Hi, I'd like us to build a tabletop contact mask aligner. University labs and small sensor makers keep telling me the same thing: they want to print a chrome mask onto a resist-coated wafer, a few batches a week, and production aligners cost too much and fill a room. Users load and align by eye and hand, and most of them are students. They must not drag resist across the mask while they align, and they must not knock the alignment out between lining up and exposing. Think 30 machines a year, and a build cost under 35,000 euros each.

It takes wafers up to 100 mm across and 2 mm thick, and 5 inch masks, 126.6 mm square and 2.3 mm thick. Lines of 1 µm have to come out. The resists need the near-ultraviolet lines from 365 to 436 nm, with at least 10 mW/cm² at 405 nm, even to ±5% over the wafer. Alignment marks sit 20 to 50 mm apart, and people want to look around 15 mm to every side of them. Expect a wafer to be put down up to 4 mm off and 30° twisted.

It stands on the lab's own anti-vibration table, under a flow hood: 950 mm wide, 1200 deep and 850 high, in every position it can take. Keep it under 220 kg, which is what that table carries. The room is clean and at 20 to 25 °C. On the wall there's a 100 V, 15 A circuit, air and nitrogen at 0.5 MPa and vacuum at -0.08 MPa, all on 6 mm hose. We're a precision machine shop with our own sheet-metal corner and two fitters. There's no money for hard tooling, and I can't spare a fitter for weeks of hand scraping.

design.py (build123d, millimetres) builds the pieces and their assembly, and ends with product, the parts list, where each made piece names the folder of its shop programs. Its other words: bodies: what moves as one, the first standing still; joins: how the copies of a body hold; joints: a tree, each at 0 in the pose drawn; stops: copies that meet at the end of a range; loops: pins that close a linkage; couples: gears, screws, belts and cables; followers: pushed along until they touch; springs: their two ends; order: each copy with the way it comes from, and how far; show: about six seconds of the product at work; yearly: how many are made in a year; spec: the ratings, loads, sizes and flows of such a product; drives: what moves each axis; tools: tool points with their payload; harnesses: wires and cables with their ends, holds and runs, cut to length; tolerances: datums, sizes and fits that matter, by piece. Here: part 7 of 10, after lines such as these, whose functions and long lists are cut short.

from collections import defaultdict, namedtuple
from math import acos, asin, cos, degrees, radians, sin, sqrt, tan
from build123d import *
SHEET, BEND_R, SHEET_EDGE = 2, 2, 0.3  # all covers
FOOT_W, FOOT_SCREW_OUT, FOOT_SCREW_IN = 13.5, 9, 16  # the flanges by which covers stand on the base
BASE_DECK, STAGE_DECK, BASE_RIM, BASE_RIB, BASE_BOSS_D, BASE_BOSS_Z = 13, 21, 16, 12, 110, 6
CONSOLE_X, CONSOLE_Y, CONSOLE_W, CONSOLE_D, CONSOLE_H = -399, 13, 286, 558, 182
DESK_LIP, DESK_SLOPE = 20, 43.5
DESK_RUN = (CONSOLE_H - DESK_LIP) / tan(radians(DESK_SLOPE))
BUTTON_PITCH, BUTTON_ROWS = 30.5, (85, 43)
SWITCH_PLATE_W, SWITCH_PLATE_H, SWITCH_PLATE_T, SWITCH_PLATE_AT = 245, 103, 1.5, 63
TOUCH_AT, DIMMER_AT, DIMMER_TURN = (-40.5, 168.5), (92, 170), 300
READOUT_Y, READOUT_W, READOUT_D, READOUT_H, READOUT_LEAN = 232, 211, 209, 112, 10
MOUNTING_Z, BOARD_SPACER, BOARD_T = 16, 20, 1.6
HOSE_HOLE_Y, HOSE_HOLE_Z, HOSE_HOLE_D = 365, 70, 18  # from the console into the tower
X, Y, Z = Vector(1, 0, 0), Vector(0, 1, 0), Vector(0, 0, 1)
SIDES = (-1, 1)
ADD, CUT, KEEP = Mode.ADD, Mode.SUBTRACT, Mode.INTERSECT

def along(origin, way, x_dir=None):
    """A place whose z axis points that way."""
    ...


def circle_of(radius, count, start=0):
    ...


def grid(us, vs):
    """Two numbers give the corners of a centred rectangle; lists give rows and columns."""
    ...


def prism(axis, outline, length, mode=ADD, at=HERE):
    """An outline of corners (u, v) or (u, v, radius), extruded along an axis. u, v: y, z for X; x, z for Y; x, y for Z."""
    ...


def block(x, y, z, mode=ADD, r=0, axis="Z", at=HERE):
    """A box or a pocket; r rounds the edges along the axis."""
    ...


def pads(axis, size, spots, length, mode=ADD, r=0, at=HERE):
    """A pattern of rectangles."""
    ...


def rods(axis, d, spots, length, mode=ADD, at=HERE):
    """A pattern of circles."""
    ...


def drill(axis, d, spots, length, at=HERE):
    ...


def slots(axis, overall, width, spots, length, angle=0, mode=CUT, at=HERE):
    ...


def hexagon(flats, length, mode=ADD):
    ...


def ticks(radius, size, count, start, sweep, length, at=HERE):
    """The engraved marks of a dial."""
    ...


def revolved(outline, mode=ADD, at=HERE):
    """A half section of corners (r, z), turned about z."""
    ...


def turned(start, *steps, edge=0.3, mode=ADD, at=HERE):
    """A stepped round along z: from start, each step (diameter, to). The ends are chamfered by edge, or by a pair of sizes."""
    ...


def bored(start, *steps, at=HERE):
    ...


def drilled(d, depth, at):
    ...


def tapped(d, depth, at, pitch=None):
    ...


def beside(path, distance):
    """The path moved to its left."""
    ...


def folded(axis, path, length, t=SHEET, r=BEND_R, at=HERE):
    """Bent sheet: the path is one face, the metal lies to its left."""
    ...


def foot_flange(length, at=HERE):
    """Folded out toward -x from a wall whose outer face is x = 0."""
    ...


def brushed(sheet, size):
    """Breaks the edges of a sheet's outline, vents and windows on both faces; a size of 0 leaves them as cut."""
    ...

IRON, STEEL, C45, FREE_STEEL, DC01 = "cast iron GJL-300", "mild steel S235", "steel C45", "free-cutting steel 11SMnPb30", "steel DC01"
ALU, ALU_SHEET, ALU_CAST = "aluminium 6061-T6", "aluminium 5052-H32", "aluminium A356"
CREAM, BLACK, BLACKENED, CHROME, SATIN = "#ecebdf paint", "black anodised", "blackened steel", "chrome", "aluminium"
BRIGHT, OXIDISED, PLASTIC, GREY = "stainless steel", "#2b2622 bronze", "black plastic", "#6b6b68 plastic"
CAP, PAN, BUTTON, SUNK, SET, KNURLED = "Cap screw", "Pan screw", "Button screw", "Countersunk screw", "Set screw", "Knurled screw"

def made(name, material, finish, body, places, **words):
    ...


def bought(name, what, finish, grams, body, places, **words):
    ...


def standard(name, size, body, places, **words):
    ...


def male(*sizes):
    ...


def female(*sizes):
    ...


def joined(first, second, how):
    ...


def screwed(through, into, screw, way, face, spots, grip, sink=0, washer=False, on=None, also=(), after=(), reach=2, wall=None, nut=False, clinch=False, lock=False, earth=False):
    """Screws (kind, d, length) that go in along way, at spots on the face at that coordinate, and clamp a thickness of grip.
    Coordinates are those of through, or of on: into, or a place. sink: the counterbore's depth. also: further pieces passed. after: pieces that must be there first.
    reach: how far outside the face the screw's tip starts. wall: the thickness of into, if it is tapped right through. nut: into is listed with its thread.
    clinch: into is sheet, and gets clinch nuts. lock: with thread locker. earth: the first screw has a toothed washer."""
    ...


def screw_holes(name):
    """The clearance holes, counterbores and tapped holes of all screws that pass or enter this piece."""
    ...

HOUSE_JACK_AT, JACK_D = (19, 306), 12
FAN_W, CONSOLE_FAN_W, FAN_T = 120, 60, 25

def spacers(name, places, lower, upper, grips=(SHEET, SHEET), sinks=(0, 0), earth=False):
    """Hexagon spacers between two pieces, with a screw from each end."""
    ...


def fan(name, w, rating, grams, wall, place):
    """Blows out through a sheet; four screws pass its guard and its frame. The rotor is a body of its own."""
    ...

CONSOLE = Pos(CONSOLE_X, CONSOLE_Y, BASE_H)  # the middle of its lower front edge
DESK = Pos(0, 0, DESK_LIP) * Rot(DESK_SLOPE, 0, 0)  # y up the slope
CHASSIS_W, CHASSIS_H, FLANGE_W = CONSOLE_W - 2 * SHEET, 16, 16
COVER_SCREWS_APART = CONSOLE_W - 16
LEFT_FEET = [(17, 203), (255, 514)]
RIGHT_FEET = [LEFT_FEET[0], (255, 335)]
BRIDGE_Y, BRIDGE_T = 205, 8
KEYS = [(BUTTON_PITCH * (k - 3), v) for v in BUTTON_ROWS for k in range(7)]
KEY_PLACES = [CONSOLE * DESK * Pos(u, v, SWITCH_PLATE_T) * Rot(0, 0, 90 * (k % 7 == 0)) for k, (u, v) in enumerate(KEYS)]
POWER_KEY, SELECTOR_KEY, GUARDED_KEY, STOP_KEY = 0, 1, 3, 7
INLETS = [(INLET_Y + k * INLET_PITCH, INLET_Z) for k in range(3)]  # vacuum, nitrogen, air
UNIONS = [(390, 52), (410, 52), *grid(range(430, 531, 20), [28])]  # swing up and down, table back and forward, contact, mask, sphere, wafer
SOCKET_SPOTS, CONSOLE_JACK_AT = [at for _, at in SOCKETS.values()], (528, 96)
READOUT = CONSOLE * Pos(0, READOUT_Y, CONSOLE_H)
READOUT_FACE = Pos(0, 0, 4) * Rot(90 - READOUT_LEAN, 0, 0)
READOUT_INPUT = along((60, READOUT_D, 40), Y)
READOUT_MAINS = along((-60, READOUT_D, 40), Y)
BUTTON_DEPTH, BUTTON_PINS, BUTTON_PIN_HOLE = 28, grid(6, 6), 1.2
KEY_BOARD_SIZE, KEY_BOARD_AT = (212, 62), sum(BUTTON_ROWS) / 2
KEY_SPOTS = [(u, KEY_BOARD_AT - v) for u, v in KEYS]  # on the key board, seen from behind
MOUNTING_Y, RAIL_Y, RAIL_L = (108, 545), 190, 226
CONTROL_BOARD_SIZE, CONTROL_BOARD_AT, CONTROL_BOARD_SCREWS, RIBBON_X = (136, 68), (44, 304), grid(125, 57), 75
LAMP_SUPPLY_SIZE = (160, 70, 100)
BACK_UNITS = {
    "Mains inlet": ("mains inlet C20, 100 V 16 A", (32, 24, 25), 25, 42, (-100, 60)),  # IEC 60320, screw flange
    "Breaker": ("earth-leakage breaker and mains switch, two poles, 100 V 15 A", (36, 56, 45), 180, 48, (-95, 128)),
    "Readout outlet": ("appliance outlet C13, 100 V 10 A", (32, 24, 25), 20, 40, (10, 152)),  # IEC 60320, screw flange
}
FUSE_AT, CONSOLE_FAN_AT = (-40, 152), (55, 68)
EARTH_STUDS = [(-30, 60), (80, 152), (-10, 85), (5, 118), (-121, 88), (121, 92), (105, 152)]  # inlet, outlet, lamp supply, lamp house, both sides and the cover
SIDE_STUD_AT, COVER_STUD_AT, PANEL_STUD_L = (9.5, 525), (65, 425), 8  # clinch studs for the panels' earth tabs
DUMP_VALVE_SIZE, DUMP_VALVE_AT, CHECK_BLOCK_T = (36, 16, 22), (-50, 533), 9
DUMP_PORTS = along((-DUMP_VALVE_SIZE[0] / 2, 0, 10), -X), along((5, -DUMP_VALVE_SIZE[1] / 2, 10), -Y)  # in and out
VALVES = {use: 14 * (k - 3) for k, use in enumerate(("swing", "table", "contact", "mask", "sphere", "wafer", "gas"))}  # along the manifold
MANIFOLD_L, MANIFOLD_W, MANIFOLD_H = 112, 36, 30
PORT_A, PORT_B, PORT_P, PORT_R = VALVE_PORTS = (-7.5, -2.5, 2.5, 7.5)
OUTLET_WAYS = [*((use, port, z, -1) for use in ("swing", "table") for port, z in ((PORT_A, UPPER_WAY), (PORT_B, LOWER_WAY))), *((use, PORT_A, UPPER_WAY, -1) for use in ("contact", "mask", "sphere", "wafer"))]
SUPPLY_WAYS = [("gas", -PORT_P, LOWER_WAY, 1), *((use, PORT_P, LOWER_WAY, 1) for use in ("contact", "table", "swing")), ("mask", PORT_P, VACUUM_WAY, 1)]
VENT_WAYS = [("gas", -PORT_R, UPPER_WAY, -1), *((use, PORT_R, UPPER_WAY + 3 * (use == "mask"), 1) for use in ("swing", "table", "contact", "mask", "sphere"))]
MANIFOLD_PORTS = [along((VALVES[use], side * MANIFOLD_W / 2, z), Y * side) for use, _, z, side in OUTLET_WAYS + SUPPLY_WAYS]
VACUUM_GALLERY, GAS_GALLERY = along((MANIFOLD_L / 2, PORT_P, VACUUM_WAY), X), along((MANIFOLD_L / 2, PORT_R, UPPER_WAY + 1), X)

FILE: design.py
def console_side(feet):
    """The left one: its outer face is x = 0. It stands on two flanges, and two carry the cover."""
    _, crest, lip, _ = beside([(CONSOLE_D, CONSOLE_H), (DESK_RUN, CONSOLE_H), (0, DESK_LIP), (0, 0)], SHEET)
    prism("X", [(SHEET, 0.5), (CONSOLE_D, 0.5), (CONSOLE_D, crest[1]), (*crest, 3), (*lip, 3)], (0, SHEET))
    for edge, (start, end) in ((DESK, (30, 215)), (Pos(0, 0, CONSOLE_H), (DESK_RUN + 20, CONSOLE_D - 12))):
        block((0, SHEET), (start - SHEET, end + SHEET), (-2 * SHEET - BEND_R - 1, 0), CUT, at=edge)
        folded("Y", [(FLANGE_W, -SHEET), (0, -SHEET), (0, -10)], (start, end), at=edge)
    for length in feet:
        foot_flange(length)
    drill("Z", 4, [SIDE_STUD_AT], (CONSOLE_H - 2 * SHEET, CONSOLE_H))


def make_console_left_side(edge=SHEET_EDGE):
    with BuildPart() as part:
        console_side(LEFT_FEET)
        drill("X", 14.2, INLETS, (0, SHEET))
        screw_holes("Console left side")
        brushed(part, edge)
    return part.part


def make_console_right_side(edge=SHEET_EDGE):
    with BuildPart() as part:
        console_side(RIGHT_FEET)
        mirror(about=Plane.YZ, mode=Mode.REPLACE)
        drill("X", 12.2, UNIONS, (-SHEET, 0))
        drill("X", 16.2, SOCKET_SPOTS, (-SHEET, 0))
        drill("X", JACK_D + 0.2, [CONSOLE_JACK_AT], (-SHEET, 0))
        drill("X", HOSE_HOLE_D, [(HOSE_HOLE_Y - CONSOLE_Y, HOSE_HOLE_Z)], (-SHEET, 0))
        slots("X", 40, 4, grid((185, 235), range(40, 97, 8)), (-SHEET, 0))  # the fan's air comes in here
        screw_holes("Console right side")
        brushed(part, edge)
    return part.part


def make_console_bridge():
    """Ties the sides together and carries the cover, z = 0, just in front of the readout."""
    with BuildPart() as part:
        block(CONSOLE_W - 9, (-6, 18), (-BRIDGE_T, -SHEET))
        block(CONSOLE_W - 2 * FLANGE_W - 1, (-6, 18), (-SHEET, 0))
        screw_holes("Console bridge")
    return part.part


def make_console_cover(edge=SHEET_EDGE):
    with BuildPart() as part:
        folded("X", [(CONSOLE_D, CONSOLE_H), (DESK_RUN, CONSOLE_H), (0, DESK_LIP), (0, 0.5)], CONSOLE_W)
        pads("Z", (137, 66), [TOUCH_AT], (-SHEET, 0), CUT, r=1, at=DESK)
        pads("Z", (7 * BUTTON_PITCH, 72), [(0, KEY_BOARD_AT)], (-SHEET, 0), CUT, r=4, at=DESK)
        drill("Z", 9.2, [DIMMER_AT], (-SHEET, 0), at=DESK)
        ticks(16, (2, 0.8), 11, 90 - DIMMER_TURN / 2, DIMMER_TURN, (-0.3, 0), at=DESK * Pos(*DIMMER_AT, 0))
        drill("Z", 4, [COVER_STUD_AT], (CONSOLE_H - SHEET, CONSOLE_H))
        screw_holes("Console cover")
        brushed(part, edge)
    return part.part


def make_switch_plate(edge=SHEET_EDGE):
    with BuildPart() as part:
        pads("Z", (SWITCH_PLATE_W, SWITCH_PLATE_H), [(0, SWITCH_PLATE_AT)], (0, SWITCH_PLATE_T), r=3)
        drill("Z", 16.2, KEYS, (0, SWITCH_PLATE_T))  # 16 mm control units
        screw_holes("Switch plate")
        brushed(part, edge)
    return part.part


def make_button_body():
    with BuildPart() as part:
        turned(-BUTTON_DEPTH, (15, -12), (16, 0), edge=0)
        block(24, 18, (0, 6), r=1)
        pads("Z", (0.8, 0.8), BUTTON_PINS, (-BUTTON_DEPTH - 3.5, -BUTTON_DEPTH))
    return part.part


def make_key_board():
    with BuildPart() as part:
        block(*KEY_BOARD_SIZE, (0, BOARD_T))
        drill("Z", BUTTON_PIN_HOLE, [(x + u, y + v) for x, y in KEY_SPOTS for u, v in BUTTON_PINS], (0, BOARD_T))
    return part.part


def make_control_board():
    with BuildPart() as part:
        block(*CONTROL_BOARD_SIZE, (0, BOARD_T))
        screw_holes("Control board")
    return part.part


def make_button_lens():
    with BuildPart() as part:
        block(20.5, 14.5, (0, 3.5), r=1)
        chamfer(part.edges().group_by(Axis.Z)[-1], 0.6)
    return part.part


def make_button_guard(w, d):
    """A clear flap over the lens, hinged at its +x side."""
    with BuildPart() as part:
        block(w, d, (0, 6), r=1)
        block(w - 2, d - 2, (0, 5), CUT)
        rods("Y", 4, [(w / 2 + 1.5, 3)], d - 6)
    return part.part


def make_selector_knob():
    with BuildPart() as part:
        turned(0, (16, 4))
        block(5, 18, (4, 14), r=2)
    return part.part


def make_touch_panel():
    with BuildPart() as part:
        block(147, 78, (0, 5), r=3)
        chamfer(part.edges().group_by(Axis.Z)[-1], 1)
        block(136.5, 65.5, (-30, 0), r=1)
        block(113, 39, (4, 5), CUT)
        screw_holes("Touch panel")
    return part.part


def make_panel_stirrup():
    """Draws the touch panel onto the desk from behind."""
    with BuildPart() as part:
        folded("Y", [(-74, -SHEET), (-74, -30 - SHEET), (74, -30 - SHEET), (74, -SHEET)], 24)
        screw_holes("Panel stirrup")
    return part.part


def make_dimmer():
    with BuildPart() as part:
        turned(-16, (24, -SHEET), (9, 5))
        bored(-8, (6, 5))
    return part.part


def make_dimmer_knob():
    with BuildPart() as part:
        revolved([(7.5, 1), (11.5, 1), (11.5, 5), (9.5, 7), (8.5, 18), (3, 18), (3, 6), (7.5, 6)])
        drill("Z", 1.6, circle_of(8.9, 18), (7.5, 18))
    return part.part


def make_inlet():
    with BuildPart() as part:
        turned(-16, (14, 0))
        hexagon(17, (0, 5))
        bored(-16, (4, 0), (6, 5))  # push-in: 4 mm inside, 6 mm outside
    return part.part


def make_inlet_collet():
    with BuildPart() as part:
        turned(5, (13, 12), (14, 14))
        bored(5, (6, 14))
    return part.part


def make_readout():
    with BuildPart() as part:
        top, lean = READOUT_H + 4, READOUT_H * tan(radians(READOUT_LEAN))
        prism("X", [(0, 4, 8), (READOUT_D, 4, 8), (READOUT_D, top - 2, 8), (lean, top, 16)], READOUT_W)
        fillet([edge for face in part.faces().filter_by(Axis.X) for edge in face.edges()], 6)
        rods("Z", 12, grid(READOUT_W - 28, (18, READOUT_D - 18)), (0, 4))
        pads("Z", (16, 80), grid((-89, -30, 30, 89), [READOUT_D - 38]), (top - 3.5, top), CUT)
        block(READOUT_W, (60, 61), (4, top), CUT)  # the seam behind the bezel
        block(READOUT_W - 2, (60, 61), (5, top - 1.5), r=6, axis="Y")
        pads("X", (95, 44), [(READOUT_D - 75, 24)], (-READOUT_W / 2, 2 - READOUT_W / 2), CUT, r=5)
        pads("X", (95, 44), [(READOUT_D - 75, 24)], (READOUT_W / 2 - 2, READOUT_W / 2), CUT, r=5)
        pads("Z", (101, 59), [(-40, 64)], (-2, 1), CUT, r=2, at=READOUT_FACE)
        block(39, 12.5, (0, 1), r=1, at=READOUT_INPUT)  # D-sub socket, 15 ways
        block(30, 22, (0, 1), r=2, at=READOUT_MAINS)  # C14 inlet
    return part.part


def make_readout_key(w):
    with BuildPart() as part:
        block(w, 13.5, (0, 1.5), r=2)
    return part.part


def make_mounting_plate(edge=SHEET_EDGE):
    with BuildPart() as part:
        foot, web = CHASSIS_W / 2 - 6, CHASSIS_W / 2 - 26
        folded("Y", [(-foot, 0), (-web, 0), (-web, MOUNTING_Z), (web, MOUNTING_Z), (web, 0), (foot, 0)], MOUNTING_Y)
        screw_holes("Mounting plate")
        brushed(part, edge)
    return part.part


def make_din_rail():
    with BuildPart() as part:
        half = [(13.5, 0), (13.5, 6.5), (17.5, 6.5), (17.5, 7.5), (12.5, 7.5), (12.5, 1)]  # top-hat rail 35 x 7.5
        prism("X", [*half, *((-y, z) for y, z in half[::-1])], RAIL_L)
        screw_holes("DIN rail")
    return part.part


def make_rail_unit(name):
    """Stands on the rail's top, with a hook under each lip."""
    with BuildPart() as part:
        w, d, h = RAIL_UNITS[name][1]
        block(w, d, (0, h * 0.7))
        block(w, d / 2, (h * 0.7, h))
        for side in SIDES:
            prism("X", [(side * y, z) for y, z in ((17.55, 0), (17.55, -1.05), (16.9, -1.05), (17.55, -3.5), (19, -3.5), (19, 0))], w)
    return part.part


def make_flanged_unit(w, d, h, name):
    with BuildPart() as part:
        block(w + 24, d, (0, 2))
        block(w, d, (2, h))
        screw_holes(name)
    return part.part


def make_valve_manifold():
    with BuildPart() as part:
        block(MANIFOLD_L, MANIFOLD_W, (0, MANIFOLD_H))
        for use, port, z, side in OUTLET_WAYS + SUPPLY_WAYS + VENT_WAYS:
            drilled(3, MANIFOLD_W / 2 - side * port, along((VALVES[use], side * MANIFOLD_W / 2, z), Y * side))  # ends on its port's axis: 3.2 of metal part supply and outlet
            drilled(2.5, MANIFOLD_H - z, Pos(VALVES[use], port, MANIFOLD_H))
        for gallery, d, plug, uses in ((VACUUM_GALLERY, 5, 6, ("mask", "sphere", "wafer")), (GAS_GALLERY, 3.3, 4, ("wafer", "gas"))):
            _, port, z = gallery.position
            drilled(d, MANIFOLD_L / 2 - VALVES[uses[0]] + 2, gallery)
            bored(-7, (plug, 0), at=gallery)
            for use in uses:
                drilled(2.5, MANIFOLD_H - z, Pos(VALVES[use], port, MANIFOLD_H))
        for port in MANIFOLD_PORTS:
            tapped(5, 5.5, port)
        screw_holes("Valve manifold")
    return part.part


def make_solenoid_valve():
    with BuildPart() as part:
        block(10, (-17, 17), (0, 12))
        block(10, (17, 42), (0, 22), r=1)
        drill("Z", 2.5, [(0, port) for port in VALVE_PORTS], (0, 4))
        screw_holes("Solenoid valve")
    return part.part


def make_check_block():
    with BuildPart() as part:
        block(10, 34, (0, CHECK_BLOCK_T))
        drill("Z", 2.5, [(0, port) for port in VALVE_PORTS], (0, CHECK_BLOCK_T))
        screw_holes("Check block")
    return part.part


def make_dump_valve():
    with BuildPart() as part:
        add(make_flanged_unit(*DUMP_VALVE_SIZE, "Dump valve"))
        for port in DUMP_PORTS:
            bored(-10, (4, 0), at=port)
    return part.part


def make_straight_fitting():
    with BuildPart() as part:
        turned(-4, (5, 0), edge=0)
        hexagon(8, (0, 5))
        turned(5, (8, 12), (9, 14))
        bored(-4, (2.5, 14))
    return part.part


def make_back_unit(name):
    """Its flange lies on the outside of the wall, z = 0."""
    with BuildPart() as part:
        _, (w, h, depth), _, pitch, _ = BACK_UNITS[name]
        block(w, h, (-depth, 0), r=2)
        block(pitch + 10, h + 5, (0, 3), r=4)
        block(14, 8, (3, 14), r=2) if name == "Breaker" else block(w - 6, h - 6, (-15, 3), CUT, r=2)
        if name == "Readout outlet":
            block(w - 10, h - 10, (-15, 3), r=1)
        screw_holes(name)
    return part.part


def on_back(x, z):
    return CONSOLE * along((x, CONSOLE_D, z), Y)


SIDE_PANELS = ["Console left side", "Console right side"]
made("Console chassis", DC01, CREAM, "frame", CONSOLE)
made("Console cover", DC01, CREAM, "frame", CONSOLE)
made("Console bridge", ALU, SATIN, "frame", CONSOLE * Pos(0, BRIDGE_Y, CONSOLE_H - SHEET))
for side, panel, feet in zip(SIDES, SIDE_PANELS, (LEFT_FEET, RIGHT_FEET)):
    edge = [side * COVER_SCREWS_APART / 2]
    made(panel, DC01, CREAM, "frame", CONSOLE * Pos(side * CONSOLE_W / 2, 0, 0))
    screwed(panel, "Base", (PAN, 3, 8), -Z, SHEET, grid([side * FOOT_SCREW_OUT], [y - end * FOOT_SCREW_IN for foot in feet for y, end in zip(foot, SIDES)]), SHEET)
    screwed(panel, "Console bridge", (SUNK, 3, 8), -Z, 0, grid(edge, [12]), SHEET, on="into", wall=BRIDGE_T - SHEET)
    screwed("Console cover", "Console bridge", (SUNK, 3, 8), -Z, CONSOLE_H, grid(edge, [BRIDGE_Y]), 2 * SHEET, also=[panel], wall=BRIDGE_T - SHEET)
    screwed("Console cover", panel, (SUNK, 3, 6), -Z, CONSOLE_H, grid(edge, (302, 497)), SHEET, clinch=True)
    screwed("Console cover", panel, (SUNK, 3, 6), -Z, 0, grid(edge, (43, 188)), SHEET, on=CONSOLE * DESK, clinch=True)
screwed("Console cover", "Console bridge", (SUNK, 3, 8), -Z, CONSOLE_H, [(0, BRIDGE_Y)], SHEET, wall=BRIDGE_T)
screwed("Console cover", "Console chassis", (SUNK, 3, 6), Y, 0, grid(COVER_SCREWS_APART - 4, [8]), SHEET, clinch=True)
made("Switch plate", DC01, CREAM, "frame", CONSOLE * DESK)
screwed("Switch plate", "Console cover", (PAN, 3, 6), -Z, SWITCH_PLATE_T, grid(6 * BUTTON_PITCH, (16, 110)), SWITCH_PLATE_T, clinch=True)

PUSH = "16 mm control unit, 18 x 24, lit, 24 V 1 A"  # its lens or knob, like the readout's keys and the breaker's lever, is drawn fixed
ON_BEZEL = [place * Pos(0, 0, 6) for place in KEY_PLACES]
bought("Button body", PUSH, PLASTIC, 8, "frame", KEY_PLACES, threads=[male(16, 1, 0, -12)])
bought("White lens", PUSH, "white plastic", 1, "frame", [at for k, at in enumerate(ON_BEZEL) if k not in (POWER_KEY, SELECTOR_KEY, STOP_KEY)])
bought("Power lens", PUSH, "#2a9a5c plastic", 1, "frame", ON_BEZEL[POWER_KEY])
bought("Stop lens", PUSH, "#d8302c plastic", 1, "frame", ON_BEZEL[STOP_KEY])
bought("Selector knob", PUSH, PLASTIC, 2, "frame", ON_BEZEL[SELECTOR_KEY] * Rot(0, 0, 35))
bought("Button guard", PUSH, "clear", 1, "frame", [ON_BEZEL[k] for k in (POWER_KEY, STOP_KEY)])
bought("Wide guard", PUSH, "clear", 1, "frame", ON_BEZEL[GUARDED_KEY] * Rot(0, 0, 90))
bought("Button nut", "locking ring M16 x 1", PLASTIC, 1, "frame", [at * Pos(0, 0, -SWITCH_PLATE_T - 4) for at in KEY_PLACES], threads=[female(16, 1, 0, 4)])
made("Key board", "FR4", "green plastic", "frame", CONSOLE * DESK * along((0, KEY_BOARD_AT, SWITCH_PLATE_T - BUTTON_DEPTH), -Z))
joined("Button body", "Key board", "solder")
TOUCH, TOUCH_PLACE = "touch panel 4.5 inch, 5 V 1.1 W through its data cable", CONSOLE * DESK * Pos(*TOUCH_AT, 0)
bought("Touch panel", TOUCH, PLASTIC, 260, "frame", TOUCH_PLACE)
bought("Touch screen", TOUCH, "#4f9a5e plastic", 20, "frame", TOUCH_PLACE * Pos(0, 0, 4))
joined("Touch screen", "Touch panel", "glue")
made("Panel stirrup", DC01, "zinc steel", "frame", TOUCH_PLACE)
screwed("Panel stirrup", "Touch panel", (PAN, 4, 8), Z, -30 - SHEET, grid(100, [0]), SHEET)
DIMMER, DIMMER_PLACE = "potentiometer 10 k, 24 mm, 6 mm shaft", CONSOLE * DESK * Pos(*DIMMER_AT, 0)
bought("Dimmer", DIMMER, "zinc steel", 18, "frame", DIMMER_PLACE, threads=[male(9, 0.75, -SHEET, 5)])
bought("Dimmer shaft", DIMMER, "steel", 4, "dimmer", DIMMER_PLACE * Pos(0, 0, -8))
bought("Dimmer nut", "panel nut M9 x 0.75", "nickel", 1, "frame", DIMMER_PLACE, threads=[female(9, 0.75, 0, 2)])
bought("Dimmer knob", "skirted knob 23 mm with metal cap", PLASTIC, 6, "dimmer", DIMMER_PLACE)
bought("Dimmer cap", "skirted knob 23 mm with metal cap", SATIN, 1, "dimmer", DIMMER_PLACE * Pos(0, 0, 18))
joined("Dimmer knob", "Dimmer shaft", "press")
INLET_PLACES = [CONSOLE * along((-CONSOLE_W / 2, y, z), -X) for y, z in INLETS]
INLET = "reducing push-in bulkhead union, 6 to 4 mm hose"
bought("Inlet", INLET, "nickel", 16, "frame", INLET_PLACES, threads=[male(14, 1, 0, -16)])
bought("Inlet collet", INLET, PLASTIC, 2, "frame", INLET_PLACES)
bought("Inlet nut", "panel nut M14 x 1", "nickel", 3, "frame", [at * Pos(0, 0, -SHEET - 4) for at in INLET_PLACES], threads=[female(14, 1, 0, 4)])

COUNTER, ON_READOUT = "one-axis digital readout, 100 V 30 W", READOUT * READOUT_FACE
bought("Readout", COUNTER, "#6b6b68 paint", 2400, "frame", READOUT)
bought("Readout screen", COUNTER, "#6f8cc0 plastic", 40, "frame", ON_READOUT * Pos(-40, 64, -2))
bought("Readout key", COUNTER, PLASTIC, 1, "frame", [ON_READOUT * Pos(u, v, 0) for u, v in (*grid((52, 68, 84), (37, 53, 69, 85)), *grid([28], (20, 53, 69)), (52, 20))])
bought("Readout enter key", COUNTER, PLASTIC, 1, "frame", ON_READOUT * Pos(76, 20, 0))
bought("Readout soft key", COUNTER, "#9a9a96 plastic", 1, "frame", [ON_READOUT * Pos(u, 20, 0) for u in range(-73, 0, 22)])
bought("Readout lamp", COUNTER, "#9ad21e plastic", 0.012, "frame", ON_READOUT * Pos(-92, 20, 0))
joined("Readout", "Console cover", "rests")

PLATE_TOP = CONSOLE * Pos(0, 0, 2 * SHEET + MOUNTING_Z)
made("Mounting plate", DC01, "zinc steel", "frame", CONSOLE * Pos(0, 0, SHEET))
screwed("Mounting plate", "Base", (CAP, 5, 12), -Z, SHEET, grid(CHASSIS_W - 28, (180, 350, 430)), 2 * SHEET, also=["Console chassis"], wall=BASE_DECK)
bought("DIN rail", f"top-hat rail 35 x 7.5 x {RAIL_L}", "zinc steel", 75, "frame", PLATE_TOP * Pos(0, RAIL_Y, 0))
screwed("DIN rail", "Mounting plate", (PAN, 4, 6), -Z, 1, grid(RAIL_L - 26, [0]), 1, clinch=True)
# What stands on the rail: rating, width, depth and height, grams, and its place along it.
RAIL_UNITS = {
    "Contactor": ("contactor, two poles 25 A and an auxiliary contact 3 A, coil 24 V 2.4 W", (45, 78, 80), 340, -89),
    "Halogen supply": ("dimmable power supply 100 V to 12 V 60 W with remote input, class II", (53, 90, 55), 200, -37.5),
    "Control supply": ("power supply 100 V to 24 V 60 W, class II", (53, 90, 55), 190, 18),
    "Controller": ("programmable controller, 32 inputs and 32 outputs on two headers, 24 V 7 W", (56, 90, 70), 300, RIBBON_X),
}
for unit, (what, _, grams, x) in RAIL_UNITS.items():
    bought(unit, what, "light grey plastic", grams, "frame", PLATE_TOP * Pos(x, RAIL_Y, 7.5), material="PC")
    joined(unit, "DIN rail", "snap")
LAMP_SUPPLY = PLATE_TOP * Pos(-77, 355, 0) * Rot(0, 0, 90)
bought("Lamp supply", "mercury lamp supply 100 V to 60 V 500 W with remote start input and lamp-lit contact", SATIN, 1500, "frame", LAMP_SUPPLY)
screwed("Lamp supply", "Mounting plate", (PAN, 4, 6), -Z, 2, grid(LAMP_SUPPLY_SIZE[0] + 13, 50), 2, clinch=True)
CONTROL_BOARD = PLATE_TOP * Pos(*CONTROL_BOARD_AT, BOARD_SPACER)
made("Control board", "FR4", "green plastic", "frame", CONTROL_BOARD)
BOARD_SPACERS = spacers("Board spacer", [CONTROL_BOARD * Pos(x, y, -BOARD_SPACER) for x, y in CONTROL_BOARD_SCREWS], "Mounting plate", "Control board", (SHEET, BOARD_T))

for unit, (what, _, grams, pitch, at) in BACK_UNITS.items():
    bought(unit, what, PLASTIC, grams, "frame", on_back(*at), material="PA6")
    screwed(unit, "Console chassis", (PAN, 3, 8), -Z, 3, grid(pitch, [0]), 3, wall=SHEET, clinch=unit == "Breaker")
fan("Console fan", CONSOLE_FAN_W, "2 W", 42, "Console chassis", on_back(*CONSOLE_FAN_AT) * Pos(0, 0, -SHEET - FAN_T))
bought("Fuse holder", "panel fuse holder with a 5 x 20 fuse, 100 V 3.15 A slow", PLASTIC, 10, "frame", on_back(*FUSE_AT), threads=[male(12, 1, 0, -10)])
FUSE_NUT, = bought("Panel nut M12", "panel nut M12 x 1", "nickel", 1.5, "frame", on_back(*FUSE_AT) * Pos(0, 0, -SHEET - 3), threads=[female(12, 1, 0, 3)])
standard("Earth stud", "ISO7045 M4x12", "frame", [on_back(*at) for at in EARTH_STUDS])
